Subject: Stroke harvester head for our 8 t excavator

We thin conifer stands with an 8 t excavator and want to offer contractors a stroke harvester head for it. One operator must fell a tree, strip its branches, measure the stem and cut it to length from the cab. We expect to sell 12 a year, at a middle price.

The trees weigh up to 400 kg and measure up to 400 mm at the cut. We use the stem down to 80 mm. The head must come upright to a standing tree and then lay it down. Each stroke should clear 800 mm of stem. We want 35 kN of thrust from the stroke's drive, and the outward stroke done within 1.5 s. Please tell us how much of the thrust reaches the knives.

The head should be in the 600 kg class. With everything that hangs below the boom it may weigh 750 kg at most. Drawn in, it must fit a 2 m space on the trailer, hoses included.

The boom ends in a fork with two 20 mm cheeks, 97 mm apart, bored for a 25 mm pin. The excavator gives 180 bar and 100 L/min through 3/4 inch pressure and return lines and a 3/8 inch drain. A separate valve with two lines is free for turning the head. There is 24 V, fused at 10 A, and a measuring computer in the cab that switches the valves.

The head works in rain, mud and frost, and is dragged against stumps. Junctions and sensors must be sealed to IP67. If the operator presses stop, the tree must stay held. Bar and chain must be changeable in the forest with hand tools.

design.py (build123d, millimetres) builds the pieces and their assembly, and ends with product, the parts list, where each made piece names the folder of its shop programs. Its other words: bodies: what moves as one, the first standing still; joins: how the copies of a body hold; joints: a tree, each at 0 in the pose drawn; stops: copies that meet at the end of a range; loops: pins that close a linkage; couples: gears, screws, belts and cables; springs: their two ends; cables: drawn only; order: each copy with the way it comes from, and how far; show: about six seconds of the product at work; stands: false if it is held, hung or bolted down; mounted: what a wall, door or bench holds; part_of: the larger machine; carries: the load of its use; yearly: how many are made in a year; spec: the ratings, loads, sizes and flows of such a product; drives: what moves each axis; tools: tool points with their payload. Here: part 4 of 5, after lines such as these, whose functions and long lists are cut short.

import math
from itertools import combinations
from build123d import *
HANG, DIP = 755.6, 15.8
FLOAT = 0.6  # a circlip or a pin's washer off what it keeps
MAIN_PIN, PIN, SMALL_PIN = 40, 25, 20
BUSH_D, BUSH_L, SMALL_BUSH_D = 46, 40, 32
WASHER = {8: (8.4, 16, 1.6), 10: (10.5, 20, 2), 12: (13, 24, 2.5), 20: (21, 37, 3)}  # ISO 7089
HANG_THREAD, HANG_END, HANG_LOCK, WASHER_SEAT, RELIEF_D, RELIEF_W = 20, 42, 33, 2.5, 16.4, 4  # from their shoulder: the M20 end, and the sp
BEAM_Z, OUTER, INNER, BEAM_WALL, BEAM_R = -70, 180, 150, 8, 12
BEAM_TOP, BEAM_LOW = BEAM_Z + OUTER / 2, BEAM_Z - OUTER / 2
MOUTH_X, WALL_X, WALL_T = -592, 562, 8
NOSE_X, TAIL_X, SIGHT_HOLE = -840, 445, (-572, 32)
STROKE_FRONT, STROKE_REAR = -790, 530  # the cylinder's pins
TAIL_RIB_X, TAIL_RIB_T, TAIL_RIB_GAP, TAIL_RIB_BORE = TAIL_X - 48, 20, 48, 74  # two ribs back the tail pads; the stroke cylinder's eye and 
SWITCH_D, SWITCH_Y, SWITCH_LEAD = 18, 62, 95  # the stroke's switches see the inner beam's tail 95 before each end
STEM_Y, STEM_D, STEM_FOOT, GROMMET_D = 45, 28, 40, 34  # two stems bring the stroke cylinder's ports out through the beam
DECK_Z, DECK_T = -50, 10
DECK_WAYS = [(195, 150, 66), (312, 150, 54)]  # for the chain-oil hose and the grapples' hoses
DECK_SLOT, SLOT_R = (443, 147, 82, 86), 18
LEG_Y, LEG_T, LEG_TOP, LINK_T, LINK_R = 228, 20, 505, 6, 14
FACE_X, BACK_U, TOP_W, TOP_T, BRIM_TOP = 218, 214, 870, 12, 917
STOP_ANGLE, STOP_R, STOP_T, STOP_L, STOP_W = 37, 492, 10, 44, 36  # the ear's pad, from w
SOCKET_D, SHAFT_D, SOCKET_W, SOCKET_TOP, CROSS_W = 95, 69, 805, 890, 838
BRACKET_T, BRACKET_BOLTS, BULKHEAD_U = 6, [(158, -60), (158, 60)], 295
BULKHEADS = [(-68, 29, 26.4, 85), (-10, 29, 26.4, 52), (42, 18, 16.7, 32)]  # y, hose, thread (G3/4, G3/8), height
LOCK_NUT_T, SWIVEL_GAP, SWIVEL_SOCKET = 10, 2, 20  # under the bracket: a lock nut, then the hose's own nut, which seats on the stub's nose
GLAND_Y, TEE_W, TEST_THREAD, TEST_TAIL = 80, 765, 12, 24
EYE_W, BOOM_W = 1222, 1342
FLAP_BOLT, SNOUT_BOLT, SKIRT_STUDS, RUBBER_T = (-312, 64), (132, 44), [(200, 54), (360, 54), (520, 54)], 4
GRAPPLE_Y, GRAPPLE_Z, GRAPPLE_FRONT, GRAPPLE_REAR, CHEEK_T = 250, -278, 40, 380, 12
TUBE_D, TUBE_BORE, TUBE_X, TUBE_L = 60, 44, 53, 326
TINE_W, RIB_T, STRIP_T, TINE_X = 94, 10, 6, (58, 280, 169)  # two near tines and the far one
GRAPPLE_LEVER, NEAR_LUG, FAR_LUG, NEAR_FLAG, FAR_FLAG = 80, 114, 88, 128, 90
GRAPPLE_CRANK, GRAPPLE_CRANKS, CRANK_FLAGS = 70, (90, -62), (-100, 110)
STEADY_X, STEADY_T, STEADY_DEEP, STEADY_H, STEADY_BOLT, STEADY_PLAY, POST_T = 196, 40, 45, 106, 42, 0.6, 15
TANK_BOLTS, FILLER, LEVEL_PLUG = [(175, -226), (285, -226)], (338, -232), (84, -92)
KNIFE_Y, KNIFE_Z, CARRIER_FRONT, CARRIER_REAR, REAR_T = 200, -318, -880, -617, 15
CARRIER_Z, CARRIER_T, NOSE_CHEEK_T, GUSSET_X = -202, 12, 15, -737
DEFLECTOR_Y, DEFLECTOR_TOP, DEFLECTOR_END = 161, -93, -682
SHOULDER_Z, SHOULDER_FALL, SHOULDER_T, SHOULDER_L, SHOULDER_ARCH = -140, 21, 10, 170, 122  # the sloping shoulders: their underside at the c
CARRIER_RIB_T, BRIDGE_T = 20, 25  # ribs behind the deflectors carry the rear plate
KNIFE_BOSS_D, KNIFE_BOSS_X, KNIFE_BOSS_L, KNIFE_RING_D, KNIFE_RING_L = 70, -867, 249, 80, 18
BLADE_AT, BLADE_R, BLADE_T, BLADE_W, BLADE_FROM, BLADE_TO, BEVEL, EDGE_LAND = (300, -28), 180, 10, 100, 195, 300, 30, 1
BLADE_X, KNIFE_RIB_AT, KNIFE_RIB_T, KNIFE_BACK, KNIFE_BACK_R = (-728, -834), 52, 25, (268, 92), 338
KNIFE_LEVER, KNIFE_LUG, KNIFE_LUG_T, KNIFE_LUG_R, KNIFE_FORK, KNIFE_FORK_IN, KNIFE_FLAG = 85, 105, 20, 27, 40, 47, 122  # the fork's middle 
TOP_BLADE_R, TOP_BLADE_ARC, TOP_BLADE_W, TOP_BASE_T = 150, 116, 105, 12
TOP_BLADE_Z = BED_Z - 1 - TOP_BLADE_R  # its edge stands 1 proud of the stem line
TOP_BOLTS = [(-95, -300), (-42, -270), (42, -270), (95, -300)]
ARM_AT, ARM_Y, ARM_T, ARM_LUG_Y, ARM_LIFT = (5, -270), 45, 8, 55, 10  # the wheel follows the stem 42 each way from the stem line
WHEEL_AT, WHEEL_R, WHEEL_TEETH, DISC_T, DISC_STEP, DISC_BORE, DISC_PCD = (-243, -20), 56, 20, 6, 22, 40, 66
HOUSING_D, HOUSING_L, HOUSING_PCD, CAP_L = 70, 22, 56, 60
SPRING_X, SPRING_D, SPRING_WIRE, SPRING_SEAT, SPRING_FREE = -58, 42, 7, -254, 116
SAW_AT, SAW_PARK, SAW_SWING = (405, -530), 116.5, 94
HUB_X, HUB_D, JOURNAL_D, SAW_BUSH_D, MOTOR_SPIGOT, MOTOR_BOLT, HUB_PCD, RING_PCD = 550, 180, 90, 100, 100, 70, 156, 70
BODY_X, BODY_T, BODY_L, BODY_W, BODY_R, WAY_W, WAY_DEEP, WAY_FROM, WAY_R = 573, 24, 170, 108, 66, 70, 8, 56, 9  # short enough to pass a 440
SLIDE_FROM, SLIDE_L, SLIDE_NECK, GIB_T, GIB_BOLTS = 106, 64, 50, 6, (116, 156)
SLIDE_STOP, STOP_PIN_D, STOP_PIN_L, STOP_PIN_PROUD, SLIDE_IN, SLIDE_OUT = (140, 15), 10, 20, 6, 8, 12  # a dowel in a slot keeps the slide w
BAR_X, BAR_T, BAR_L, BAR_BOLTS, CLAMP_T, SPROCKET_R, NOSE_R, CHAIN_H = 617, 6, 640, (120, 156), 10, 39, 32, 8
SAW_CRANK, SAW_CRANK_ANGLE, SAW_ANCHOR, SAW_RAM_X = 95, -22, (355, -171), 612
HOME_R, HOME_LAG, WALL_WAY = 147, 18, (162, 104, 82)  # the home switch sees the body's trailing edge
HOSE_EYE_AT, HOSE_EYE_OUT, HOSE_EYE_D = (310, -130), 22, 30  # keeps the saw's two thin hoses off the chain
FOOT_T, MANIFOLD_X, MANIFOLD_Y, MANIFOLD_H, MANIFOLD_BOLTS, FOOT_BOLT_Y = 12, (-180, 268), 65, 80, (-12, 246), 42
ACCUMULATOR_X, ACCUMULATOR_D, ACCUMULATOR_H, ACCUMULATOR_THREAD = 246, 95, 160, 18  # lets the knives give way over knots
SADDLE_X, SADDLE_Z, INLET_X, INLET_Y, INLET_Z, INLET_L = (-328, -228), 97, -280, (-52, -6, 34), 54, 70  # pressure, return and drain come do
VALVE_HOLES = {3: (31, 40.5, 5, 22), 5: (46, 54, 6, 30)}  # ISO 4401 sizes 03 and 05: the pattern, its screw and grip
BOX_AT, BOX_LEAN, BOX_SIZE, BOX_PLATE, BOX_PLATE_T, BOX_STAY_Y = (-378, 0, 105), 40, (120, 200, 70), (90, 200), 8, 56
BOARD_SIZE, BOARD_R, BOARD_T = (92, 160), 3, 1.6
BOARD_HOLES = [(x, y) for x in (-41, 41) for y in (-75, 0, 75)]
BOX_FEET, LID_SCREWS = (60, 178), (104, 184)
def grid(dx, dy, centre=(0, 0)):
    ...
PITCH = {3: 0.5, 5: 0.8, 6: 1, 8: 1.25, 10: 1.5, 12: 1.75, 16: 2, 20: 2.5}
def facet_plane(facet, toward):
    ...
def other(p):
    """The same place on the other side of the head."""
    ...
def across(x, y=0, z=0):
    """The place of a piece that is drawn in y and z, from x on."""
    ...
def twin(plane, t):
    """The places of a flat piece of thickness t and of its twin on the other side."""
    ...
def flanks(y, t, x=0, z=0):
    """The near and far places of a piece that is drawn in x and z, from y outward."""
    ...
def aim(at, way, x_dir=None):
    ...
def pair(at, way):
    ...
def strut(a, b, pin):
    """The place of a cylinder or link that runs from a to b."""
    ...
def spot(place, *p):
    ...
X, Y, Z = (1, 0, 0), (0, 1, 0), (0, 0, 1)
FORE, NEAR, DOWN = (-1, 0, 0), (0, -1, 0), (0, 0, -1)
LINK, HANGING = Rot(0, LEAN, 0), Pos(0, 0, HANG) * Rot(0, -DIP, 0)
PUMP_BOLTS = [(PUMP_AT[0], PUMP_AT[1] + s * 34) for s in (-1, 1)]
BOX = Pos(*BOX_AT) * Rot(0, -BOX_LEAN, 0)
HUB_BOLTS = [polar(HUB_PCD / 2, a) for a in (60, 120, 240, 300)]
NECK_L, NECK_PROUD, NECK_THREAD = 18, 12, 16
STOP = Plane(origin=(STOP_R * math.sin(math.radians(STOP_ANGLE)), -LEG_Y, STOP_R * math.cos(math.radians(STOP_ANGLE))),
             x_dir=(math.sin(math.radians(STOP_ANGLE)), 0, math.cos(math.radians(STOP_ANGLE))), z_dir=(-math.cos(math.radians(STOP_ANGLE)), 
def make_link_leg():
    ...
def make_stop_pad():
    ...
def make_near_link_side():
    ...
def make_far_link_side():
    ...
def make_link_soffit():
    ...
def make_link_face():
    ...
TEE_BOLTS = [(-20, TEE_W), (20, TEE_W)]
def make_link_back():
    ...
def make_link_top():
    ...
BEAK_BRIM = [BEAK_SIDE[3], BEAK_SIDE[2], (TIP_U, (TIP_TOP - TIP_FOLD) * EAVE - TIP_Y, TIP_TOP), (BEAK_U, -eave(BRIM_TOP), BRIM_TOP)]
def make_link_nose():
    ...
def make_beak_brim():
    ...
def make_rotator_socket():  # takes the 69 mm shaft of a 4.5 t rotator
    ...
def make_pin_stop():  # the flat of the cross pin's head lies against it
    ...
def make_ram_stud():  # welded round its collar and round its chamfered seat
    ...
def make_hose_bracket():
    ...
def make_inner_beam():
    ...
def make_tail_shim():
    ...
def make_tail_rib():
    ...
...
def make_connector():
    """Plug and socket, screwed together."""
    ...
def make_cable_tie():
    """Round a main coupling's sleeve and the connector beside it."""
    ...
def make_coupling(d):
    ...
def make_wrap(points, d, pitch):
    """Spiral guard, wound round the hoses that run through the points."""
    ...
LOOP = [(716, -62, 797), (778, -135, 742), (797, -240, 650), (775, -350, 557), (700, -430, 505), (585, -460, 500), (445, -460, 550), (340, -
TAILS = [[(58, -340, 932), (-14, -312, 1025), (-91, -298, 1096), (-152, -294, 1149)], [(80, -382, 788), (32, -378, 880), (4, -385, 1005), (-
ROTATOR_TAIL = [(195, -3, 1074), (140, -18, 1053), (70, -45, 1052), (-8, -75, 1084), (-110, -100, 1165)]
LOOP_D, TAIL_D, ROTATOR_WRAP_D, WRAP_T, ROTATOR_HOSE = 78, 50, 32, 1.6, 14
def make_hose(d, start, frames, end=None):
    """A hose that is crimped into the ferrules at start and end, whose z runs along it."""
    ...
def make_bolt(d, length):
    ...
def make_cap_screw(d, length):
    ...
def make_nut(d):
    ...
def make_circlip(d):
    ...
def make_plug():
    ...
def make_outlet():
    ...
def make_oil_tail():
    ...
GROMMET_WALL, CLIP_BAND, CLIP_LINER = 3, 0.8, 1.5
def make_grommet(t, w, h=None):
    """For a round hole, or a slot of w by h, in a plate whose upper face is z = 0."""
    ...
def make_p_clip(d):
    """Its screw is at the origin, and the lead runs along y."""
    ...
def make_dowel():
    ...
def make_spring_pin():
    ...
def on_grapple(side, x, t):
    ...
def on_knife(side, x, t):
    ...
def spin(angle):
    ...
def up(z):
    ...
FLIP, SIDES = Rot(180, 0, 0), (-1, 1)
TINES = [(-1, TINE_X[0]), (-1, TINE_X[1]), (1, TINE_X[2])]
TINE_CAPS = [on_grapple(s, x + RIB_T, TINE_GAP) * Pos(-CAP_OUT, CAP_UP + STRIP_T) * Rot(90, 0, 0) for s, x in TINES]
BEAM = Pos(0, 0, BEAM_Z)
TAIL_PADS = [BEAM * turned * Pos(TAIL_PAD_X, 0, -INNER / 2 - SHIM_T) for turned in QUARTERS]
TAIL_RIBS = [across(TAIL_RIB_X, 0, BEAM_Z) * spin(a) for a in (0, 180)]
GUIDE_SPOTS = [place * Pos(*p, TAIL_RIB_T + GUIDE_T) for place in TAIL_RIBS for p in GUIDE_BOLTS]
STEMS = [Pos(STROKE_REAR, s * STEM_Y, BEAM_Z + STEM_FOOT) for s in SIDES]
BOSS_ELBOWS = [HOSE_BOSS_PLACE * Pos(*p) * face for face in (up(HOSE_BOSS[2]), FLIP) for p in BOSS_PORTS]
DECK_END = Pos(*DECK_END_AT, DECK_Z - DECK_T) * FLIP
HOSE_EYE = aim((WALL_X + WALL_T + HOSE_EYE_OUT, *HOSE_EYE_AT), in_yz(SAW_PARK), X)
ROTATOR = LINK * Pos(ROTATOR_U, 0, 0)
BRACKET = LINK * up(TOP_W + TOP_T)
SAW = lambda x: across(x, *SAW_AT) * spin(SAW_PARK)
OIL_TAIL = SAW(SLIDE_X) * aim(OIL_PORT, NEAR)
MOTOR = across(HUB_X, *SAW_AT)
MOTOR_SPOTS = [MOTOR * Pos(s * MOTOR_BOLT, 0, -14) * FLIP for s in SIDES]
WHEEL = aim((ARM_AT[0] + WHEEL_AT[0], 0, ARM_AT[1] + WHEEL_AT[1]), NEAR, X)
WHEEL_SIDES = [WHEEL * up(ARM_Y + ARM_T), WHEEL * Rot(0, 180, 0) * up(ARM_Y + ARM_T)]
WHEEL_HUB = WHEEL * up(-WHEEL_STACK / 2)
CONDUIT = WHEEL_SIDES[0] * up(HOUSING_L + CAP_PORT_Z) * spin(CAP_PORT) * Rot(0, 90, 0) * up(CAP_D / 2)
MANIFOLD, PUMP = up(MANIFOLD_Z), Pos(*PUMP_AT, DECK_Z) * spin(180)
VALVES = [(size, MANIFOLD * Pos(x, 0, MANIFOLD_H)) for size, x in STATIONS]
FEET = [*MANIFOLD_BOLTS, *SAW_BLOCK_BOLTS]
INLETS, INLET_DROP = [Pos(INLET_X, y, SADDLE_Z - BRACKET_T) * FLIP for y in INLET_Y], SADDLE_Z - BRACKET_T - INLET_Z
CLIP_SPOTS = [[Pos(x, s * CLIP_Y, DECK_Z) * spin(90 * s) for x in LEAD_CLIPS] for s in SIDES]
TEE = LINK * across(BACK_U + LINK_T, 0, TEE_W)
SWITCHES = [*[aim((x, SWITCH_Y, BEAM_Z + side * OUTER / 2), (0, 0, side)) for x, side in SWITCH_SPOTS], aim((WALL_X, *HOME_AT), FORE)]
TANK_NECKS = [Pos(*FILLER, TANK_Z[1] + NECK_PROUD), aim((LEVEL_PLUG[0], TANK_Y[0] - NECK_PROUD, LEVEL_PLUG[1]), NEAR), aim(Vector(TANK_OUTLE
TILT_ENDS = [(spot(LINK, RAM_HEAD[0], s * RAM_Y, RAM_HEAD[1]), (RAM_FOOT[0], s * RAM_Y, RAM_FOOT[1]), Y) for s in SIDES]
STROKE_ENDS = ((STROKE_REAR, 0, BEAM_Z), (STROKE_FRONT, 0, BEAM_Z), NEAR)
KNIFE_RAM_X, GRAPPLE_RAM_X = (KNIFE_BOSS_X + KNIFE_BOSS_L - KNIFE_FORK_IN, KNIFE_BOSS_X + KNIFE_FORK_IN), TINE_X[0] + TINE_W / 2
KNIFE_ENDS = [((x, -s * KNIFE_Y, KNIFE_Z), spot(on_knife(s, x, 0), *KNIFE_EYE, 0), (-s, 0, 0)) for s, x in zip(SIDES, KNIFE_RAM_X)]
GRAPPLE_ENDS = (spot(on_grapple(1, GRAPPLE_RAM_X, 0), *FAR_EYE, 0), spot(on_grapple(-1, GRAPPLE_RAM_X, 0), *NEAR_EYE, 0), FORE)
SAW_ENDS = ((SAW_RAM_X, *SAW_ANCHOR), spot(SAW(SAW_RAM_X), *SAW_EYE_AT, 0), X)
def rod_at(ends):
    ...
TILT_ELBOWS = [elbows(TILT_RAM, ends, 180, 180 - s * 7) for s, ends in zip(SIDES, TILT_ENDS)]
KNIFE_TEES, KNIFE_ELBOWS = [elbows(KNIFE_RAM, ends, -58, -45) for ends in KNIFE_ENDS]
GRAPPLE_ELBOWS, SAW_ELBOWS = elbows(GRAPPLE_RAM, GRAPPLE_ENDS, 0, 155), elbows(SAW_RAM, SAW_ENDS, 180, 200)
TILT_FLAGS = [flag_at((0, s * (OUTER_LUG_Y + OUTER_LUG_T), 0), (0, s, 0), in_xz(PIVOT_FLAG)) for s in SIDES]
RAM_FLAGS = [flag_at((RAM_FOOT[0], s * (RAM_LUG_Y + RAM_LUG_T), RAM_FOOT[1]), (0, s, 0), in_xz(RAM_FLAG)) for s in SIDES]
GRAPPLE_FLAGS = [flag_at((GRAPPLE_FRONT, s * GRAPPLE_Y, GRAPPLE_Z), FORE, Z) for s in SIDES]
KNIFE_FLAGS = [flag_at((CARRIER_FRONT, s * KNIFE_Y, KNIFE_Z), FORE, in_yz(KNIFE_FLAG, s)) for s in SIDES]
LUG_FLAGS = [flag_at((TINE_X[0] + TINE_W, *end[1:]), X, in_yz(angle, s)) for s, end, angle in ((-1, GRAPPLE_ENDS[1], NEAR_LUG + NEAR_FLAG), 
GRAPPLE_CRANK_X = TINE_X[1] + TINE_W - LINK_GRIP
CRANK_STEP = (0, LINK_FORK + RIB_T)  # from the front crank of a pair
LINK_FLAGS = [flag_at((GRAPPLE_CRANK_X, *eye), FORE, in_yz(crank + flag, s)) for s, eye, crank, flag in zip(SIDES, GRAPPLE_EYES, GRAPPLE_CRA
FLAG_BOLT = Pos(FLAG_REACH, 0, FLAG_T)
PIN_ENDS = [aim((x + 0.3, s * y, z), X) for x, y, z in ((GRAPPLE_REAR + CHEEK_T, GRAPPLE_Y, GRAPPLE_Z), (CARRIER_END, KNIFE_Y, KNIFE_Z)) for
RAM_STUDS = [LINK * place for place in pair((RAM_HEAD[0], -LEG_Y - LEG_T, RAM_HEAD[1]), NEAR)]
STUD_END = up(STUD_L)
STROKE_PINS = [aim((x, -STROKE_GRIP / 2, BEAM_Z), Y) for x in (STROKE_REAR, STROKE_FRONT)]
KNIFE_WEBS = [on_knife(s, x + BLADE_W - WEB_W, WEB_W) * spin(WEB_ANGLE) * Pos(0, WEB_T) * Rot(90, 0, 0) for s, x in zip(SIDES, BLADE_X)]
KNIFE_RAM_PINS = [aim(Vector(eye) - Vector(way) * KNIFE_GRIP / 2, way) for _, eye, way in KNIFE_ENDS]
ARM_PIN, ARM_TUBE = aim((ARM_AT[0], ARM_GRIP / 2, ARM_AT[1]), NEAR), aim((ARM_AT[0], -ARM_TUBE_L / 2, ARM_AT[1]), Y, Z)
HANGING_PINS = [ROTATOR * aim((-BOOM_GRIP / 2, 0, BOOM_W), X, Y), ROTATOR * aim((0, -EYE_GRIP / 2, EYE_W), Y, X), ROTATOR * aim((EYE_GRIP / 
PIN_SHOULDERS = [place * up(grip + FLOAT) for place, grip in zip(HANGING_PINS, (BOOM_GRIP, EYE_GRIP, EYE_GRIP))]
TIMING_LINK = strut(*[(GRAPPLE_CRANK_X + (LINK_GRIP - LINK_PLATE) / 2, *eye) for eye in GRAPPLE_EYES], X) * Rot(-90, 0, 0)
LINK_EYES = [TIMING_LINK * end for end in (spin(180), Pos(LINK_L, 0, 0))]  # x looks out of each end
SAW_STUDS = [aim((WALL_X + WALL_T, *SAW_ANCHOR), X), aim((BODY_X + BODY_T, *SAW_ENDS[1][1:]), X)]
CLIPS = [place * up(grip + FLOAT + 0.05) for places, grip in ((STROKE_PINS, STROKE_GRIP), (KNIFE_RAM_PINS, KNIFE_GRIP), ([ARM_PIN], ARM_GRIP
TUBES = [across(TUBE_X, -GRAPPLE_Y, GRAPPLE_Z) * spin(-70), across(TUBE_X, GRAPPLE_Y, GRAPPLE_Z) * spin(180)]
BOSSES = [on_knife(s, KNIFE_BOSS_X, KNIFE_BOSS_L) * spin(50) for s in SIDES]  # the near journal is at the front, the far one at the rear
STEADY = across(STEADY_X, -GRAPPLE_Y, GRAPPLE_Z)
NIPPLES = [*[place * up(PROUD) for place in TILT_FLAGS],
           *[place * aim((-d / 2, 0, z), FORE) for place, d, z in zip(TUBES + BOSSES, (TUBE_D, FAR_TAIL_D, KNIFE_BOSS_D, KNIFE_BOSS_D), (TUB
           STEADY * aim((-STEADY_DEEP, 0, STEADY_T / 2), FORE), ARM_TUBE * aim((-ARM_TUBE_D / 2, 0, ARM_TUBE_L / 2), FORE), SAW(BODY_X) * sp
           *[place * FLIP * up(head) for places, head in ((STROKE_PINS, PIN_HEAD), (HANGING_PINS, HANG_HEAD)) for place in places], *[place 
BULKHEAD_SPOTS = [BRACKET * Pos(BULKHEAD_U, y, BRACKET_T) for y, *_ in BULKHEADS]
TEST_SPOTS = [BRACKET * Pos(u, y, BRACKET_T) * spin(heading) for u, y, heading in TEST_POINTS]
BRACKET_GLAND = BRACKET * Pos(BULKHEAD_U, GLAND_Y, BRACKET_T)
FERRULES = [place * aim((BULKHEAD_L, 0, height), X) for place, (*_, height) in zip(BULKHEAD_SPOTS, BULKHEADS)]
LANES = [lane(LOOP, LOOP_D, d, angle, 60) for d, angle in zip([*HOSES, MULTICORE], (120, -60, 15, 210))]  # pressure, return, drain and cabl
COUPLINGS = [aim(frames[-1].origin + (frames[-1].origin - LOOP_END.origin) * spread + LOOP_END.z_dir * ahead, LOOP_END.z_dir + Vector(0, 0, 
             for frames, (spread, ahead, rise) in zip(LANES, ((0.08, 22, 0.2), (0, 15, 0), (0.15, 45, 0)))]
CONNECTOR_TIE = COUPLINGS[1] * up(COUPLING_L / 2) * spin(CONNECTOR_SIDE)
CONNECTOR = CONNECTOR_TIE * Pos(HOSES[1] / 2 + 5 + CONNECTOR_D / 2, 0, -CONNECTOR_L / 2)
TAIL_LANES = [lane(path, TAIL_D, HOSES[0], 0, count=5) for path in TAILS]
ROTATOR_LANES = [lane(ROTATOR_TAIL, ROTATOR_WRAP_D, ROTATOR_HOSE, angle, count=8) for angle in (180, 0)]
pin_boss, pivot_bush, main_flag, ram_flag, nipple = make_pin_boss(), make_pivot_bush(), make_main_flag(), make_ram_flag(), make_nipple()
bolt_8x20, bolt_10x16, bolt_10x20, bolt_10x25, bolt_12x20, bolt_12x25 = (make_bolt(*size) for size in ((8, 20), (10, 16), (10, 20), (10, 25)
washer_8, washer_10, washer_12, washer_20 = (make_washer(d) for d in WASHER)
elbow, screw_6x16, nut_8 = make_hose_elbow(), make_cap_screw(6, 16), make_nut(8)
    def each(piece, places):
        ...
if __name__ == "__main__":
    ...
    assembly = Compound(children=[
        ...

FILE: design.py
        TANK_NECKS[0] * make_plug(),  # Filler cap-1
        TANK_NECKS[1] * make_plug(),  # Level plug-1
        TANK_NECKS[2] * make_outlet(),  # Tank outlet-1
        *each(bolt_10x25, [Pos(*p, DECK_Z) for p in TANK_BOLTS]),  # Tank bolt
        *each(make_link_leg(), [LINK * place for place in flanks(LEG_Y, LEG_T)]),  # Link leg
        *each(make_stop_pad(), [LINK * place for place in twin(STOP, STOP_T)]),  # Stop pad
        LINK * make_near_link_side(),  # Near link side-1
        LINK * make_far_link_side(),  # Far link side-1
        LINK * make_link_soffit(),  # Link soffit-1
        across(FACE_X) * make_link_face(),  # Link face-1
        LINK * across(BACK_U) * make_link_back(),  # Link back-1
        LINK * up(TOP_W) * make_link_top(),  # Link top-1
        LINK * make_link_nose(),  # Link nose-1
        *each(make_beak_brim(), [LINK * place for place in twin(facet_plane(BEAK_BRIM, NEAR), LINK_T)]),  # Beak brim
        ROTATOR * up(SOCKET_W) * make_rotator_socket(),  # Rotator socket-1
        ROTATOR * across(SOCKET_D / 2) * make_pin_stop(),  # Pin stop-1
        *each(make_ram_stud(), RAM_STUDS),  # Ram stud
        *each(make_stud_washer(), [place * STUD_END for place in RAM_STUDS]),  # Stud washer
        *each(bolt_10x20, [place * STUD_END * up(END_WASHER_T) for place in RAM_STUDS]),  # Stud bolt
        *each(make_tilt_bush(), pair((0, -LEG_Y, 0), NEAR)),  # Tilt bush
        *each(make_tilt_pin(), [place * FLIP for place in TILT_FLAGS]),  # Tilt pin
        *each(make_ram_pin(), [place * FLIP for place in RAM_FLAGS]),  # Ram pin
        *each(make_grapple_pin(), [place * FLIP for place in GRAPPLE_FLAGS]),  # Grapple pin
        *each(make_knife_pin(), [place * FLIP for place in KNIFE_FLAGS]),  # Knife pin
        *each(make_grapple_ram_pin(), [place * FLIP for place in LUG_FLAGS]),  # Grapple ram pin
        *each(make_grapple_link_pin(), [place * FLIP for place in LINK_FLAGS]),  # Grapple link pin
        *each(main_flag, TILT_FLAGS + GRAPPLE_FLAGS + KNIFE_FLAGS),  # Main flag
        *each(ram_flag, RAM_FLAGS),  # Ram flag
        *each(ram_flag, LUG_FLAGS + LINK_FLAGS),  # Lug flag
        *each(bolt_10x20, [place * FLAG_BOLT for place in TILT_FLAGS + GRAPPLE_FLAGS + KNIFE_FLAGS]),  # Flag bolt
        *each(bolt_10x16, [place * FLAG_BOLT for place in RAM_FLAGS + LUG_FLAGS + LINK_FLAGS]),  # Short flag bolt
        *each(make_end_washer(), PIN_ENDS),  # End washer
        *each(bolt_12x25, [place * up(END_WASHER_T) for place in PIN_ENDS]),  # End bolt
        *each(make_stroke_pin(), STROKE_PINS),  # Stroke pin
        *each(make_knife_ram_pin(), KNIFE_RAM_PINS),  # Knife ram pin
        ARM_PIN * make_arm_pin(),  # Arm pin-1
        HANGING_PINS[0] * make_boom_pin(),  # Boom pin-1
        *each(make_rotator_pin(), HANGING_PINS[1:]),  # Rotator pin
        *each(washer_20, PIN_SHOULDERS),  # Pin washer
        *each(make_nut(HANG_THREAD), [place * up(WASHER[HANG_THREAD][2]) for place in PIN_SHOULDERS]),  # Pin nut
        *each(make_circlip(PIN), CLIPS),  # Circlip
        *each(make_circlip(SMALL_PIN), [aim((SAW_RAM_X + SAW_EYE / 2 + FLOAT + 0.05, *end[1:]), X) for end in SAW_ENDS[:2]]),  # Small circlip
        *each(nipple, NIPPLES),  # Nipple
        *each(make_barrel(TILT_RAM), [strut(*ends) for ends in TILT_ENDS]),  # Tilt barrel
        *each(make_piston_rod(TILT_RAM), [rod_at(ends) for ends in TILT_ENDS]),  # Tilt rod
        *each(make_rod_eye(), [rod_at(ends) for ends in TILT_ENDS]),  # Rod eye
        strut(*STROKE_ENDS) * make_barrel(STROKE_RAM),  # Stroke barrel-1
        rod_at(STROKE_ENDS) * make_piston_rod(STROKE_RAM),  # Stroke rod-1
        *each(make_port_stem(), STEMS),  # Port stem
        *each(make_barrel_guide(), [place * up(TAIL_RIB_T) for place in TAIL_RIBS]),  # Barrel guide
        *each(washer_8, GUIDE_SPOTS),  # Guide washer
        *each(make_cap_screw(8, 35), [place * up(WASHER[8][2]) for place in GUIDE_SPOTS]),  # Guide screw
        *each(make_barrel(KNIFE_RAM), [strut(*ends) for ends in KNIFE_ENDS]),  # Knife barrel
        *each(make_piston_rod(KNIFE_RAM), [rod_at(ends) for ends in KNIFE_ENDS]),  # Knife rod
        *each(make_hose_tee(), KNIFE_TEES),  # Hose tee
        strut(*GRAPPLE_ENDS) * make_barrel(GRAPPLE_RAM),  # Grapple barrel-1
        rod_at(GRAPPLE_ENDS) * make_piston_rod(GRAPPLE_RAM),  # Grapple rod-1
        strut(*SAW_ENDS) * make_barrel(SAW_RAM),  # Saw barrel-1
        rod_at(SAW_ENDS) * make_piston_rod(SAW_RAM),  # Saw rod-1
        *each(elbow, [*TILT_ELBOWS[0], *TILT_ELBOWS[1], *KNIFE_ELBOWS, *GRAPPLE_ELBOWS, *SAW_ELBOWS, *BOSS_ELBOWS]),  # Hose elbow
        ROTATOR * make_rotator_body(),  # Rotator body-1
        ROTATOR * make_rotator_shaft(),  # Rotator shaft-1
        ROTATOR * up(EYE_W) * make_hanger(),  # Hanger-1
        BRACKET * make_hose_bracket(),  # Hose bracket-1
        *each(bolt_10x20, [BRACKET * Pos(*p, BRACKET_T + WASHER[10][2]) for p in BRACKET_BOLTS]),  # Bracket bolt
        *each(washer_10, [BRACKET * Pos(*p, BRACKET_T) for p in BRACKET_BOLTS]),  # Bracket washer
        BULKHEAD_SPOTS[0] * make_bulkhead_elbow(*BULKHEADS[0][1:]),  # Pressure elbow-1
        BULKHEAD_SPOTS[1] * make_bulkhead_elbow(*BULKHEADS[1][1:]),  # Return elbow-1
        BULKHEAD_SPOTS[2] * make_bulkhead_elbow(*BULKHEADS[2][1:]),  # Drain elbow-1
        *each(make_bulkhead_elbow(*BULKHEADS[0][1:3], INLET_DROP, INLET_L), INLETS[:2]),  # Inlet elbow
        INLETS[2] * make_bulkhead_elbow(*BULKHEADS[2][1:3], INLET_DROP, INLET_L),  # Drain inlet elbow-1
        *each(make_lock_nut(BULKHEADS[0][2]), [place * FLIP * up(BRACKET_T) for place in BULKHEAD_SPOTS[:2] + INLETS[:2]]),  # Main lock nut
        *each(make_lock_nut(BULKHEADS[2][2]), [place * FLIP * up(BRACKET_T) for place in (BULKHEAD_SPOTS[2], INLETS[2])]),  # Drain lock nut
        *each(make_swivel_end(*BULKHEADS[0][1:3]), [place * FLIP * up(SWIVEL_Z) for place in BULKHEAD_SPOTS[:2] + INLETS[:2]]),  # Main hose end
        *each(make_swivel_end(*BULKHEADS[2][1:3]), [place * FLIP * up(SWIVEL_Z) for place in (BULKHEAD_SPOTS[2], INLETS[2])]),  # Drain hose end
        *each(make_test_point(), TEST_SPOTS),  # Test point
        *each(make_gland(20, MULTICORE), [BRACKET_GLAND, BOX * BOX_GLANDS[2][1]]),  # Cable gland
        *each(make_coupling(HOSES[0]), COUPLINGS[:2]),  # Main coupling
        COUPLINGS[2] * make_coupling(HOSES[2]),  # Drain coupling-1
        CONNECTOR * make_connector(),  # Cable connector-1
        CONNECTOR_TIE * make_cable_tie(),  # Cable tie-1
        Location() * make_hose(HOSES[0], FERRULES[0], LANES[0], COUPLINGS[0]),  # Pressure hose-1
        Location() * make_hose(HOSES[1], FERRULES[1], LANES[1], COUPLINGS[1]),  # Return hose-1
        Location() * make_hose(HOSES[2], FERRULES[2], LANES[2], COUPLINGS[2]),  # Drain hose-1
        Location() * make_hose(HOSES[0], COUPLINGS[0] * up(COUPLING_L), TAIL_LANES[0]),  # Pressure tail-1
        Location() * make_hose(HOSES[1], COUPLINGS[1] * up(COUPLING_L), TAIL_LANES[1]),  # Return tail-1
        Location() * make_hose(ROTATOR_HOSE, ROTATOR * ROTATOR_PORTS[0], ROTATOR_LANES[0]),  # Left-turn hose-1
        Location() * make_hose(ROTATOR_HOSE, ROTATOR * ROTATOR_PORTS[1], ROTATOR_LANES[1]),  # Right-turn hose-1
        Location() * make_wrap(LOOP, LOOP_D, 36),  # Loop wrap-1
        Location() * make_wrap(TAILS[0], TAIL_D, 36),  # Pressure wrap-1
        Location() * make_wrap(TAILS[1], TAIL_D, 36),  # Return wrap-1
        Location() * make_wrap(ROTATOR_TAIL, ROTATOR_WRAP_D, 30),  # Rotator wrap-1
        TEE * make_tee_block(),  # Tee block-1
        *each(make_cap_screw(6, 40), [TEE * Pos(u, 0, 30) for u, _ in TEE_BOLTS]),  # Tee screw
        BEAM * make_inner_beam(),  # Inner beam-1
        *each(make_tail_rib(), TAIL_RIBS),  # Tail rib
        *each(make_tail_pad(), TAIL_PADS),  # Tail pad
        *each(make_tail_shim(), TAIL_PADS),  # Tail shim
        across(NOSE_X - 6, 0, BEAM_Z) * make_nose_cap(),  # Nose cap-1
        Pos(NOSE_X + 75, 0, BEAM_Z + INNER / 2) * make_nose_strap(),  # Nose strap-1
        *each(make_nose_cheek(), flanks(INNER / 2, NOSE_CHEEK_T)),  # Nose cheek
        across(CARRIER_FRONT) * make_carrier_front(),  # Carrier front-1
        across(CARRIER_REAR) * make_carrier_rear(),  # Carrier rear-1
        up(CARRIER_Z) * make_carrier_deck(),  # Carrier deck-1
        *each(make_sloping_shoulder(), twin(SHOULDER_SLOPE, SHOULDER_T)),  # Sloping shoulder
        *each(make_carrier_gusset(), twin(Plane(across(GUSSET_X)), CHEEK_T)),  # Carrier gusset
        across(BRIDGE_X) * make_carrier_bridge(),  # Carrier bridge-1
        *each(make_carrier_shoulder(), twin(Plane(across(BRIDGE_X)), BRIDGE_T)),  # Carrier shoulder
        *each(make_carrier_rib(), flanks(DEFLECTOR_Y - CARRIER_RIB_T, CARRIER_RIB_T)),  # Carrier rib
        Location() * make_hose_tray(),  # Hose tray-1
        *each(make_deflector(), twin(facet_plane(DEFLECTOR, NEAR), 6)),  # Deflector
        across(CARRIER_FRONT - TOP_BLADE_W, 0, TOP_BLADE_Z) * spin(90 - TOP_BLADE_ARC / 2) * make_top_blade(),  # Top blade-1
        across(CARRIER_FRONT - TOP_BASE_T) * make_top_base(),  # Top base-1
        flanks(-CHEEK_T / 2, CHEEK_T)[0] * make_top_gusset(),  # Top gusset-1
        *each(bolt_12x25, [aim((CARRIER_FRONT - TOP_BASE_T, *p), FORE) for p in TOP_BOLTS]),  # Top knife bolt
        *each(make_knife_boss(), BOSSES),  # Knife boss
        *each(make_knife_blade(), [across(x, s * (KNIFE_Y - BLADE_AT[0]), KNIFE_Z + BLADE_AT[1]) * spin(a) for s, x, a in zip(SIDES, BLADE_X, (BLADE_FROM, 180 - BLADE_TO))]),  # Knife blade
        *each(make_knife_rib(), [on_knife(s, x + KNIFE_RIB_AT, KNIFE_RIB_T) for s, x in zip(SIDES, BLADE_X)]),  # Knife rib
        *each(make_knife_web(), KNIFE_WEBS),  # Knife web
        *each(make_knife_lug(), [on_knife(s, x + step, KNIFE_LUG_T) * spin(KNIFE_LUG) for s, x in zip(SIDES, KNIFE_RAM_X) for step in (-KNIFE_GRIP / 2, KNIFE_FORK / 2)]),  # Knife lug
        *each(make_link_bush(), LINK_EYES),  # Link bush
        *each(pivot_bush, [place * up(z) for places, length in ((TUBES, TUBE_L), (BOSSES, KNIFE_BOSS_L)) for place in places for z in (0, length - BUSH_L)]),  # Pivot bush
        TUBES[0] * make_grapple_tube(),  # Grapple tube-1
        TUBES[1] * make_far_grapple_tube(),  # Far grapple tube-1
        *each(make_lug_rib(), [on_grapple(-1, TINE_X[0] + x, RIB_T) for x in (0, TINE_W - RIB_T)]),  # Lug rib
        on_grapple(-1, TINE_X[1], RIB_T) * make_tine_rib(),  # Tine rib-1
        *each(make_far_tine_rib(), [on_grapple(1, TINE_X[2] + x, RIB_T) for x in (0, TINE_W - RIB_T)]),  # Far tine rib
        on_grapple(-1, GRAPPLE_CRANK_X + CRANK_STEP[1], RIB_T) * make_crank_rib(),  # Crank rib-1
        on_grapple(-1, GRAPPLE_CRANK_X, RIB_T) * spin(GRAPPLE_CRANKS[0]) * make_crank_cheek(),  # Crank cheek-1
        *each(make_tine_back(), [on_grapple(s, x + RIB_T, TINE_GAP) * Pos(*BACK_STRIP[0]) * spin(BACK_STRIP[2]) for s, x in TINES]),  # Tine back
        *each(make_tine_face(), [on_grapple(s, x + RIB_T, TINE_GAP) * Pos(*FACE_STRIP[0]) * spin(FACE_STRIP[2]) for s, x in TINES]),  # Tine face
        *each(make_tine_cap(), TINE_CAPS[:2]),  # Tine cap
        TINE_CAPS[2] * make_far_tine_cap(),  # Far tine cap-1
        *each(make_grapple_lug(), [on_grapple(1, TINE_X[0] + x, RIB_T) * spin(FAR_LUG) for x in (0, TINE_W - RIB_T)]),  # Grapple lug
        *each(make_grapple_crank(), [on_grapple(1, GRAPPLE_CRANK_X + x, RIB_T) * spin(GRAPPLE_CRANKS[1]) for x in CRANK_STEP]),  # Grapple crank
        TIMING_LINK * make_grapple_link(),  # Grapple link-1

        *each(make_thrust_ring(), [STEADY * up(z) for z in (-8, STEADY_T + 2)]),  # Thrust ring
        *each(make_steady_half(), [STEADY * spin(a) for a in (0, 180)]),  # Steady half
        *each(make_bolt(10, 100), [STEADY * aim((-STEADY_DEEP, s * STEADY_BOLT, STEADY_T / 2), FORE) for s in SIDES]),  # Steady bolt
        *each(make_arm_plate(), flanks(ARM_Y, ARM_T, *ARM_AT)),  # Arm plate
        ARM_TUBE * make_arm_tube(),  # Arm tube-1
        *each(make_arm_bush(), pair((ARM_AT[0], -ARM_TUBE_L / 2, ARM_AT[1]), Y)),  # Arm bush
        Pos(SPRING_X, 0, SPRING_SEAT - ARM_T) * make_spring_seat(),  # Spring seat-1
        Pos(SPRING_X, 0, SPRING_SEAT) * make_wheel_spring(),  # Wheel spring-1
        WHEEL_HUB * make_wheel_hub(),  # Wheel hub-1
        *each(make_wheel_disc(), [WHEEL_HUB * up(z) for z in DISC_Z]),  # Wheel disc
        *each(make_wheel_spacer(), [WHEEL_HUB * up(z + DISC_T) for z in DISC_Z[:2]]),  # Wheel spacer
        *each(make_cap_screw(8, 60), [WHEEL_HUB * Pos(*p, WHEEL_STACK) for p in DISC_BOLTS]),  # Disc screw
        WHEEL * make_wheel_shaft(),  # Wheel shaft-1
        *each(make_spring_pin(), [place * Rot(90, 0, 0) for place in (WHEEL_HUB * up(WHEEL_STACK + HUB_TAIL), *[end * up(HANG_LOCK) for end in PIN_SHOULDERS])]),  # Spring pin
        *each(make_bearing_housing(), WHEEL_SIDES),  # Bearing housing
        *each(make_bearing_ring(20, 27), [place * up(BEARING_Z) for place in WHEEL_SIDES]),  # Bearing inner
        *each(make_bearing_ring(27.1, 42), [place * up(BEARING_Z) for place in WHEEL_SIDES]),  # Bearing outer
        WHEEL_SIDES[0] * up(HOUSING_L) * make_encoder_cap(),  # Encoder cap-1
        WHEEL_SIDES[1] * up(HOUSING_L) * make_bearing_cover(),  # Bearing cover-1
        *each(make_cap_screw(6, 35), [place * Pos(*p, HOUSING_L + CAP_T) for place in WHEEL_SIDES for p in HOUSING_BOLTS]),  # Housing screw
        WHEEL_SIDES[0] * up(BEARING_Z + BEARING_W) * make_encoder_magnet(),  # Encoder magnet-1
        WHEEL_SIDES[0] * up(HOUSING_L + 8.5) * make_encoder(),  # Encoder-1
        CONDUIT * make_conduit_end(),  # Conduit end-1
        DECK_END * make_deck_hose_end(),  # Deck hose end-1
        MOTOR * make_saw_hub(),  # Saw hub-1
        *each(bolt_8x20, [MOTOR * Pos(*p) * FLIP for p in HUB_BOLTS]),  # Hub bolt
        MOTOR * make_saw_motor(),  # Saw motor-1
        MOTOR * make_motor_shaft(),  # Motor shaft-1
        MOTOR * make_motor_key(),  # Motor key-1
        *each(washer_12, MOTOR_SPOTS),  # Motor washer
        *each(make_bolt(12, 30), [place * up(WASHER[12][2]) for place in MOTOR_SPOTS]),  # Motor bolt
        MOTOR * make_sprocket(),  # Sprocket-1
        across(CATCHER_X, *SAW_AT) * make_chain_catcher(),  # Chain catcher-1
        across(CATCHER_X + END_WASHER_T, *SAW_AT) * make_cap_screw(8, 45),  # Sprocket screw-1
        across(RING_X, *SAW_AT) * make_saw_ring(),  # Saw ring-1
        *each(screw_6x16, [across(RING_X + RING_T, *SAW_AT) * Pos(*p) for p in RING_BOLTS]),  # Ring screw
        SAW(BODY_X) * make_saw_body(),  # Saw body-1
        SAW(BODY_X) * make_saw_bush(),  # Saw bush-1
        SAW_STUDS[1] * make_crank_stud(),  # Crank stud-1
        SAW(SLIDE_X) * make_saw_slide(),  # Saw slide-1
        SAW(SLIDE_X + STOP_PIN_PROUD - STOP_PIN_L) * Pos(*SLIDE_STOP) * make_dowel(),  # Slide stop-1
        OIL_TAIL * make_oil_tail(),  # Oil tail-1
        *each(make_slide_gib(), [SAW(BODY_X + BODY_T), SAW(BODY_X + BODY_T + GIB_T) * FLIP]),  # Slide gib
        *each(screw_6x16, [SAW(BODY_X + BODY_T + GIB_T) * Pos(u, s * GIB_Y) for s in SIDES for u in GIB_BOLTS]),  # Gib screw
        SAW(SLIDE_X) * make_tensioner(),  # Tensioner-1
        *each(make_cap_screw(6, 35), [SAW(SLIDE_X + TENSIONER_H) * Pos(*p) for p in PLUNGER_BOLTS]),  # Tensioner screw
        SAW(BAR_X) * make_saw_bar(),  # Saw bar-1
        SAW(BAR_X + 2) * Pos(*NOSE_AT) * make_nose_wheel(),  # Nose wheel-1
        SAW(BAR_X - 1) * make_saw_chain(),  # Saw chain-1
        SAW(BAR_X + BAR_T) * make_bar_clamp(),  # Bar clamp-1
        *each(make_bolt(12, 35), [SAW(BAR_X + BAR_T + CLAMP_T) * Pos(u, 0) for u in BAR_BOLTS]),  # Bar bolt
        MANIFOLD * make_manifold(),  # Manifold-1
        MANIFOLD * make_saw_manifold(),  # Saw manifold-1
        *each(make_cap_screw(10, 90), [MANIFOLD * Pos(x, s * FOOT_BOLT_Y, MANIFOLD_H) for x in FEET for s in SIDES]),  # Manifold screw
        MANIFOLD * Pos(ACCUMULATOR_X, 0, MANIFOLD_H) * make_accumulator(),  # Accumulator-1
        *each(make_valve(3), [place for size, place in VALVES if size == 3]),  # Small valve
        VALVES[1][1] * make_valve(5, piloted=True),  # Stroke valve-1
        VALVES[4][1] * make_valve(5),  # Large valve-1
        *each(make_cap_screw(5, 30), [place * Pos(*p, VALVE_HOLES[3][3]) for size, place in VALVES if size == 3 for p in valve_holes(3, 0)]),  # Small valve screw
        *each(make_cap_screw(6, 40), [place * Pos(*p, VALVE_HOLES[5][3]) for size, place in VALVES if size == 5 for p in valve_holes(5, 0)]),  # Large valve screw
        PUMP * make_oil_pump(),  # Oil pump-1
        *each(make_cap_screw(8, 16), [Pos(*p, DECK_Z + 6) for p in PUMP_BOLTS]),  # Pump screw
        *each(make_grommet(BEAM_WALL, GROMMET_D), [Pos(STROKE_REAR, s * STEM_Y, BEAM_TOP) for s in SIDES]),  # Beam grommet
        Pos(*other(DECK_WAYS[0][:2]), DECK_Z) * make_grommet(DECK_T, DECK_WAYS[0][2]),  # Deck grommet-1
        Pos(*DECK_WAYS[1][:2], DECK_Z) * make_grommet(DECK_T, DECK_WAYS[1][2]),  # Grapple grommet-1
        HOSE_EYE * make_grommet(WALL_T, HOSE_EYE_D),  # Eye grommet-1
        Pos(*DECK_SLOT[:2], DECK_Z) * make_grommet(DECK_T, *DECK_SLOT[2:]),  # Slot guard-1
        aim((WALL_X, *WALL_WAY[:2]), FORE) * make_grommet(WALL_T, WALL_WAY[2]),  # Wall grommet-1
        *each(make_p_clip(6), CLIP_SPOTS[0]),  # Pump lead clip
        *each(make_p_clip(10), CLIP_SPOTS[1]),  # Switch lead clip
        *each(make_cap_screw(5, 10), [place * up(2 * CLIP_BAND) for row in CLIP_SPOTS for place in row]),  # Clip screw
        *each(make_switch(), SWITCHES),  # Proximity switch
        BOX * make_junction_box(),  # Junction box-1
        *each(make_plain_disc(11, 6.7, SEAL_T), [BOX * Pos(*p, BOX_WALL) for p in grid(*BOX_FEET)]),  # Box seal
        *each(make_cap_screw(6, 10), [BOX * Pos(*p, BOX_WALL + SEAL_T) for p in grid(*BOX_FEET)]),  # Box screw
        BOX * up(STANDOFF) * make_junction_board(),  # Junction board-1
        *each(make_cap_screw(3, 6), [BOX * Pos(*p, STANDOFF + BOARD_T) for p in BOARD_HOLES]),  # Board screw
        *each(make_gland(32, 24), [BOX * place for _, place in BOX_GLANDS[:2]]),  # Box gland
        *each(make_gland_nut(32), [BOX * place * FLIP * up(BOX_WALL) for _, place in BOX_GLANDS[:2]]),  # Box gland nut
        BOX * BOX_GLANDS[2][1] * FLIP * up(BOX_WALL) * make_gland_nut(20),  # Cable gland nut-1
        BOX * up(BOX_SIZE[2]) * make_box_lid(),  # Box lid-1
        *each(make_cap_screw(5, 16), [BOX * Pos(*p, BOX_SIZE[2] + 4) for p in grid(*LID_SCREWS)]),  # Lid screw
    ])
    assembly.location = HANGING


# ---- The product

GREEN, YELLOW, ZINC, BLACK, SLATE = "#1d4a43 paint", "#e3d324 paint", "zinc steel", "#1b1d22 paint", "#566c8c paint"
S355, S690, WEAR, ALLOY, SHEET, BRONZE = "structural steel S355", "structural steel S690QL", "wear steel 450 HB", "alloy steel 42CrMo4", "steel DC01", "phosphor bronze"


def made(material, finish, names):
    return {name: {"folder": name.lower().replace(" ", "_"), "material": material, "finish": finish} for name in names.split(", ")}


def standard(code, names, finish="zinc flake steel"):
    """Screws without a lock nut go in with medium thread lock."""
    return {name: {"bought": code, "finish": finish} for name in names.split(", ")}


def unit(title, finish, grams, *threads, material="steel", **more):
    return {"bought": title, "material": material, "finish": finish, "grams": grams, "threads": list(threads), **more}


def thread(male, d, a, b, pitch=None):
    return {"male": male, "d": d, "pitch": pitch or PITCH[d], "from": list(a), "to": list(b)}


def stem(d, z0, z1, pitch=None):
    return thread(True, d, (0, 0, z0), (0, 0, z1), pitch)


def valve_threads(stations):
    return [thread(False, VALVE_HOLES[size][2], (*p, MANIFOLD_H), (*p, MANIFOLD_H - 14)) for size, x in stations for p in valve_holes(size, x)]


def ports(ram):
    return [thread(False, PORT, spot(port, 0, 0, 0), spot(port, 0, 0, -10), PIPE_PITCH[PORT]) for port in ram.ports]


ROTATOR_NAME, MOTOR_NAME = "rotator, hydraulic vane motor 4.5 t, 1100 Nm at 180 bar, 69 mm shaft", "bent-axis piston saw motor 9.8 cm3, 28 Nm at 180 bar, 10000 rpm"
BAR_NAME, BOX_NAME = "harvester guide bar 640 mm, .404 x 2.0, sprocket nose", "die-cast enclosure 200 x 120 x 74, IP67"
PIPE_PITCH = {26.4: 1.814, STEM_PORT: 1.814, 16.7: 1.337, PORT: 1.337}

pieces = {
    **made(S355, GREEN, "Outer beam, Collar, Doubler, Pin boss, Rail, Hood tab, Steady post, Rear bed, Wall gusset, Wheel lug, Spring post, Manifold foot, Box plate, Box stay, Inlet saddle, Deck gusset, Hose boss, Hose eye, "
           "Motor guard, Wing, Stop vee, Buffer lug, Hood ledge, Link leg, Stop pad, Near link side, Far link side, Link soffit, Link face, Link back, Link top, Link nose, Beak brim, Rotator socket, Pin stop, Hose bracket, "
           "Inner beam, Tail rib, Nose cap, Nose strap, Anchor stud, Main flag, Ram flag"),
    **made(S690, GREEN, "Nose cheek, Carrier bridge, Carrier shoulder, Carrier rib"),
    **made(WEAR, GREEN, "Deck, Inner lug, Outer lug, Ram lug, Pad keeper, Front grapple plate, Rear grapple plate, Stem bed, Saw wall, Saw guard, Saw roof, Shot guard, "
           "Carrier front, Carrier rear, Carrier deck, Sloping shoulder, Carrier gusset, Deflector, Wheel disc"),
    **made(SHEET, GREEN, "Main hood, Hood slope, Front hood, Hood nose, Hood brow, Hood corner, Hose tray"),
    **made(SHEET, YELLOW, "Tank shell, Tank back, Tank corner, Tank end"), **made(SHEET, ZINC, "Mouth shim, Tail shim"),
    **made(S355, YELLOW, "Tank boss, Tank neck, Top gusset, Knife boss, Grapple tube, Far grapple tube, Tine back, Tine face, Tine cap, Far tine cap, Grapple lug, "
           "Thrust ring, Steady half, Arm plate, Arm tube, Spring seat, Wheel spacer, Bearing housing, Encoder cap, Bearing cover"),
    **made(WEAR, YELLOW, "Top blade, Top base, Knife blade, Knife rib, Knife web, Knife lug, Lug rib, Tine rib, Far tine rib, Crank rib, Crank cheek, Grapple crank, Grapple link"),
    **made(ALLOY, GREEN, "Tilt pin, Ram pin, Grapple pin, Knife pin, Grapple ram pin, Grapple link pin, Stroke pin, Arm pin, Ram stud"),
    **made(ALLOY, YELLOW, "Knife ram pin"), **made(ALLOY, BLACK, "Rotator pin, Boom pin"), **made(ALLOY, ZINC, "Wheel shaft"),
    **made(S355, ZINC, "End washer, Stud washer, Wheel hub, Saw hub, Saw ring, Saw body, Crank stud, Saw slide, Slide gib, Bar clamp, Chain catcher"),
    **made(BRONZE, "bronze", "Tilt bush, Pivot bush, Arm bush, Link bush, Saw bush, Mouth pad, Tail pad"),
    **made("acetal (POM)", "black plastic", "Barrel guide"),
    **made("rubber CR", "black rubber", "Side flap, Nose flap, Skirt"),
    **made("spring steel", "blackened spring steel", "Wheel spring"),
    **made("FR4", "green plastic", "Junction board"),
    "Lug flag": {"folder": "ram_flag", "material": S355, "finish": GREEN},
    **standard("ISO4017 M8x20", "Keeper bolt, Hub bolt"), **standard("ISO4017 M8x25", "Flap bolt"), **standard("ISO4017 M10x16", "Short flag bolt, Slope bolt"), **standard("ISO4017 M10x20", "Stud bolt, Flag bolt, Bracket bolt"),
    **standard("ISO4017 M10x25", "Tank bolt"), **standard("ISO4017 M10x100", "Steady bolt"), **standard("ISO4017 M12x20", "Hood bolt"),
    **standard("ISO4017 M12x25", "End bolt, Top knife bolt"), **standard("ISO4017 M12x30", "Motor bolt"), **standard("ISO4017 M12x35", "Bar bolt"),
    **standard("ISO4762 M3x6", "Board screw"), **standard("ISO4762 M5x10", "Clip screw"), **standard("ISO4762 M5x16", "Lid screw"), **standard("ISO4762 M5x30", "Small valve screw"), **standard("ISO4762 M6x10", "Box screw"),
    **standard("ISO4762 M6x16", "Ring screw, Gib screw"), **standard("ISO4762 M6x35", "Housing screw, Tensioner screw"), **standard("ISO4762 M6x40", "Tee screw, Large valve screw"),
    **standard("ISO4762 M8x16", "Pump screw"), **standard("ISO4762 M8x45", "Sprocket screw"), **standard("ISO4762 M8x60", "Disc screw"), **standard("ISO4762 M8x35", "Guide screw"), **standard("ISO4762 M10x90", "Manifold screw"),
    **standard("ISO7040 M8", "Flap nut, Skirt nut"), **standard("ISO7040 M10", "Buffer nut"), **standard("ISO7040 M20", "Pin nut"), **standard("ISO2338 10x20", "Slide stop", "steel"),
    **standard("ISO7089 M8", "Flap washer, Guide washer"), **standard("ISO7089 M10", "Slope washer, Bracket washer"), **standard("ISO7089 M12", "Hood washer, Motor washer"), **standard("ISO7089 M20", "Pin washer"),
    **standard("BEARING 6004", "Bearing inner, Bearing outer", "steel"),
    "Circlip": unit("shaft circlip DIN 471 25 x 1.2, groove 23.9 x 1.3", "blackened spring steel", 1.8, material="spring steel", flexible=True),
    "Small circlip": unit("shaft circlip DIN 471 20 x 1.2, groove 19 x 1.3", "blackened spring steel", 1.3, material="spring steel", flexible=True),
    "Nipple": unit("straight cone grease nipple M8x1", ZINC, 4.4, stem(8, -5.5, 0, 1)),
    "Skirt stud": unit("collared weld stud M8 x 14, collar 16 x 4", "steel", 11, stem(8, RUBBER_T, RUBBER_T + 14)),
    "Skirt washer": unit("large washer ISO7093 M8, 24 x 2", ZINC, 6.2),
    **{name: unit(f"rubber grommet for a {d} mm hole, {d} x {d - 2 * GROMMET_WALL}, {t} mm panel", "black rubber", round(0.2 * d), material="rubber NBR") for name, d, t in (
        ("Beam grommet", GROMMET_D, BEAM_WALL), ("Deck grommet", DECK_WAYS[0][2], DECK_T), ("Grapple grommet", DECK_WAYS[1][2], DECK_T), ("Eye grommet", HOSE_EYE_D, WALL_T), ("Wall grommet", WALL_WAY[2], WALL_T))},
    "Slot guard": unit("rubber grommet strip for a 10 mm panel, cut to length", "black rubber", 20, material="rubber NBR"),
    **{name: unit(f"rubber-lined cable clip DIN 3016, {d} x 12, for M5", ZINC, grams) for name, d, grams in (("Pump lead clip", 6, 5), ("Switch lead clip", 10, 7))},
    "Spring pin": unit("spring pin ISO 8752 6 x 40", "blackened spring steel", 5.5, material="spring steel"),
    "Motor key": unit("round-ended shaft key 6 x 6 x 25", "steel", 6.7),
    "Buffer": unit("rubber buffer stop 50 x 50 M10, stud 28 mm", "black rubber", 175, stem(10, -28, 0), material="rubber"),
    "Filler cap": unit("filler plug M16x1.5 with seal and air inlet valve", YELLOW, 65, stem(NECK_THREAD, -12, 0, 1.5)),
    "Level plug": unit("screw plug DIN 910 M16x1.5 with seal", ZINC, 65, stem(NECK_THREAD, -12, 0, 1.5)),
    "Tank outlet": unit("brass hose tail M16x1.5 with seal, for 10 mm hose", "brass", 40, stem(NECK_THREAD, -12, 0, 1.5), material="brass"),
    "Oil tail": unit("brass hose tail M6 for 5 mm hose", "brass", 4, stem(6, -5, 0), material="brass"),
    "Tilt barrel": unit(TILT_RAM.name, YELLOW, 4200, *ports(TILT_RAM)),
    "Tilt rod": unit(TILT_RAM.name, "chrome", 1600, thread(True, 16, (-44, 0, 0), (-22, 0, 0), 1.5)),
    "Rod eye": unit("screw-on cylinder eye M16x1.5, 25 mm bore, with clamp", YELLOW, 600, thread(False, 16, (-44, 0, 0), (-19, 0, 0), 1.5)),
    "Stroke barrel": unit(STROKE_RAM.name, BLACK, 11000, *[thread(False, STEM_PORT, (0, y, STEM_FOOT), (0, y, STEM_FOOT - STEM_THREAD - 2), PIPE_PITCH[STEM_PORT]) for y in (-STEM_Y, STEM_Y)]),
    "Stroke rod": unit(STROKE_RAM.name, "chrome", 11000),
    "Port stem": unit(f"extended straight adaptor G1/2, {STEM_L} long, with seal and union nut", ZINC, 360, stem(STEM_PORT, -STEM_THREAD, 0, PIPE_PITCH[STEM_PORT])),
    "Knife barrel": unit(KNIFE_RAM.name, YELLOW, 3900, *ports(KNIFE_RAM)), "Knife rod": unit(KNIFE_RAM.name, YELLOW, 1500),
    "Grapple barrel": unit(GRAPPLE_RAM.name, YELLOW, 4400, *ports(GRAPPLE_RAM)), "Grapple rod": unit(GRAPPLE_RAM.name, YELLOW, 3500),
    "Saw barrel": unit(SAW_RAM.name, BLACK, 1450, *ports(SAW_RAM)), "Saw rod": unit(SAW_RAM.name, "chrome", 800),
    "Hose elbow": unit("adjustable hose elbow G1/4 with crimp ferrule", ZINC, 95, stem(PORT, -9, 0, PIPE_PITCH[PORT])),
    "Hose tee": unit("adjustable run tee G1/4 with two crimp ferrules", ZINC, 135, stem(PORT, -9, 0, PIPE_PITCH[PORT])),
    "Test point": unit("bulkhead elbow M12x1.5 with capped gauge coupling M16x2, 400 bar", ZINC, 110, stem(TEST_THREAD, -10, 0, 1.5)),
    "Rotator body": unit(ROTATOR_NAME, BLACK, 17000), "Rotator shaft": unit(ROTATOR_NAME, BLACK, 10000),
    "Hanger": unit("forged rotator link 4.5 t, crossed 25 mm eyes", BLACK, 5500),
    **{name: unit(f"bulkhead elbow with crimp ferrule, {size}", ZINC, grams, stem(d, -STUB_Z, 1 - BRACKET_T, PIPE_PITCH[d]))
       for name, size, grams, (_, _, d, _) in zip(("Pressure elbow", "Return elbow", "Drain elbow", "Inlet elbow", "Drain inlet elbow"), ("G3/4 long drop", "G3/4 short drop", "G3/8", "G3/4 compact", "G3/8 compact"),
                                                  (750, 650, 240, 420, 170), BULKHEADS + BULKHEADS[1:])},
    **{name: unit(f"bulkhead lock nut {size}, hexagon {LOCK_FLATS[d]}, {LOCK_NUT_T} thick", ZINC, grams, thread(False, d, (0, 0, 0), (0, 0, LOCK_NUT_T), PIPE_PITCH[d]))
       for name, size, grams, (_, _, d, _) in zip(("Main lock nut", "Drain lock nut"), ("G3/4", "G3/8"), (45, 22), BULKHEADS[1:])},
    **{name: unit(f"swivel hose end with crimp ferrule, {size}", ZINC, grams, thread(False, d, (0, 0, 0), (0, 0, SWIVEL_SOCKET), PIPE_PITCH[d]))
       for name, size, grams, (_, _, d, _) in zip(("Main hose end", "Drain hose end"), ("G3/4", "G3/8"), (330, 140), BULKHEADS[1:])},
    "Main coupling": unit("flat-face quick coupling pair ISO 16028 DN19, with hose ends", ZINC, 800),
    "Drain coupling": unit("flat-face quick coupling pair ISO 16028 DN10, with hose ends", "blackened steel", 350),
    **{name: unit(f"spiral hose guard {d} mm, polyethylene", "#f0cc1e plastic", grams, material="HDPE", flexible=True)
       for name, d, grams in (("Loop wrap", LOOP_D, 330), ("Pressure wrap", TAIL_D, 45), ("Return wrap", TAIL_D, 70), ("Rotator wrap", ROTATOR_WRAP_D, 45))},
    **{name: unit(f"compact wire-braid hydraulic hose DN{bore}, SAE 100R17, 210 bar, cut to length", "black rubber", grams, material="rubber", tube=d) for name, bore, d, grams in (
        ("Pressure hose", 19, 29, 950), ("Return hose", 19, 29, 900), ("Drain hose", 10, 18, 520), ("Pressure tail", 19, 29, 280), ("Return tail", 19, 29, 310), ("Left-turn hose", 6, 14, 130), ("Right-turn hose", 6, 14, 130))},
    "Cable connector": unit("in-line plug and socket M23, 19 poles (16 x 8 A, 3 x 10 A), keyed, IP67", "nickel", 210, material="brass"),
    "Cable tie": unit("cable tie 7.6 x 200", "black plastic", 3, material="PA6", flexible=True),
    "Cable gland": unit("brass cable gland M20x1.5, IP68", "nickel", 40, stem(20, -GLAND_THREAD, 0, 1.5), material="brass"),
    "Box gland": unit("multi-hole cable gland M32x1.5, IP68", "black plastic", 25, stem(32, -GLAND_THREAD, 0, 1.5), material="PA6"),
    **{name: unit(f"thin panel nut M{d}x1.5, hexagon {d + 4}, {GLAND_NUTS[d]} thick, brass", "nickel", grams, thread(False, d, (0, 0, 0), (0, 0, GLAND_NUTS[d]), 1.5), material="brass")
       for name, d, grams in (("Cable gland nut", 20, 4.5), ("Box gland nut", 32, 10))},
    "Box seal": unit("bonded seal M6, 6.7 x 11 x 1, nitrile, 400 bar", ZINC, 0.4),
    "Tee block": unit("twin tee block G1/4 with hose ends", ZINC, 950),
    "Conduit end": unit("straight hose end M12x1.5 with crimp ferrule", ZINC, 130, stem(12, -7, 0, 1.5)),
    "Deck hose end": unit("adjustable 60 degree hose end M12x1.5 with crimp ferrule", ZINC, 130, stem(12, -7, 0, 1.5)),
    "Encoder": unit("magnetic shaft encoder 30 mm, two channels, 24 V, IP67", "black plastic", 45, material="PA6"),
    "Encoder magnet": unit("encoder magnet carrier M6", "stainless steel", 8, stem(6, -8, 0)),
    "Proximity switch": unit("inductive proximity switch M18x1, flush, 12 mm, 24 V PNP, IP67, with lock nut", "nickel", 60, stem(SWITCH_D, -BEAM_WALL, 0, 1), material="brass"),
    "Saw motor": unit(MOTOR_NAME, BLACK, 6800), "Motor shaft": unit(MOTOR_NAME, "steel", 350, thread(False, 8, (0, 0, MOTOR_END - HUB_X), (0, 0, MOTOR_END - HUB_X - 22))),
    "Sprocket": unit("harvester rim sprocket .404, 12 teeth, 20 mm keyed bore", "blackened steel", 720),
    "Saw bar": unit(BAR_NAME, "#e0b414 paint", 1900), "Nose wheel": unit(BAR_NAME, "steel", 45),
    "Saw chain": unit("harvester saw chain .404 x 2.0, 70 drive links", "steel", 600),
    "Tensioner": unit("single-acting block cylinder, plunger 14 x 20, with check valve", ZINC, 300),
    "Manifold": unit("four-station manifold ISO 4401-03 and -05, 100 L/min, 250 bar, with cartridges (pilot checks for grapples and knives), accumulator hand valve and hose ends", "aluminium", 14000, *valve_threads(STATIONS[:4]),
                     thread(False, ACCUMULATOR_THREAD, (ACCUMULATOR_X, 0, MANIFOLD_H), (ACCUMULATOR_X, 0, MANIFOLD_H - 16), 1.5), material="aluminium"),
    "Saw manifold": unit("one-station manifold ISO 4401-05, 100 L/min, 250 bar, with feed and tension cartridges and hose ends", SLATE, 4600, *valve_threads(STATIONS[4:]), material="aluminium"),
    "Accumulator": unit("diaphragm accumulator 0.5 L, 210 bar, M18x1.5", "grey paint", 2000, stem(ACCUMULATOR_THREAD, -12, 0, 1.5)),
    "Small valve": unit("solenoid valve 4/3 ISO 4401-03, 60 L/min, 24 V 30 W, LED plugs", BLACK, 2000),
    "Stroke valve": unit("two-stage proportional valve 4/3 ISO 4401-05, 2:1 spool 100/50 L/min, 24 V 36 W, LED plugs", BLACK, 6000),
    "Large valve": unit("solenoid valve 4/3 ISO 4401-05, 120 L/min, 24 V 36 W, LED plugs", SLATE, 5200),
    "Oil pump": unit("chain oil metering pump 24 V 20 W", "grey paint", 1100),
    "Junction box": unit(BOX_NAME, "grey paint", 650, *[thread(False, 5, (*p, BOX_SIZE[2]), (*p, BOX_SIZE[2] - 14)) for p in grid(*LID_SCREWS)],
                         *[thread(False, 3, (*p, STANDOFF), (*p, STANDOFF - 7)) for p in BOARD_HOLES],
                         *[thread(False, d, place.position, spot(place, 0, 0, -BOX_WALL), 1.5) for d, place in BOX_GLANDS], material="aluminium"),
    "Box lid": unit("clear lid with seal for a 200 x 120 enclosure", "clear", 115, material="PC"),
}

joins = []


def hung(p):
    return list(spot(HANGING, *p))


def aimed(way):
    return list(Vector(way).rotate(Axis.Y, -DIP))


def of(name, *numbers):
    return [f"{name}-{k}" for k in numbers or (1,)]


def first(name, count):
    return of(name, *range(1, count + 1))


def put(copies, way=None, *to, by="weld", travel=None):
    """Steps of assembly. A * in the names stands for the near copy and then the far one, which comes from the other side. to: what the copies are joined to."""
    copies = [copies] if isinstance(copies, str) else copies
    if any("*" in name for name in copies):
        mirrored = [other(tuple(move)) for move in way] if isinstance(way, list) else other(tuple(way))
        return [step for k, w in (("1", way), ("2", mirrored)) for step in put([c.replace("*", k) for c in copies], w, *[t.replace("*", k) for t in to], by=by, travel=travel)]
    joins.extend([a, b, by] for a in copies for b in to)
    if isinstance(way, list):
        return [{"put": copies, "path": [aimed(move) for move in way]}]
    return [{"put": copies, **({"from": aimed(way), "travel": travel or 150} if way else {})}]


def laid(hose, ferrule):
    return [{**put(hose, None, ferrule, by="crimp")[0], "in_place": "threaded"}]


def wound(wrap, *hoses):
    return [{**put(wrap, None, *hoses, by="tie")[0], "in_place": "wound"}]  # a wrap grips by its own spring


def group(name, *steps):
    return [{"group": name, "steps": [step for some in steps for step in some]}]


def inside(steps):
    return [name for step in steps for name in (inside(step["steps"]) if "group" in step else step["put"]) if name[0] != "@"]


def axis(place, way=Z):
    return tuple(Vector(spot(place, *way)) - place.position)


LINK_U, LINK_W = axis(LINK, X), axis(LINK)
back = lambda way: tuple(-v for v in way)
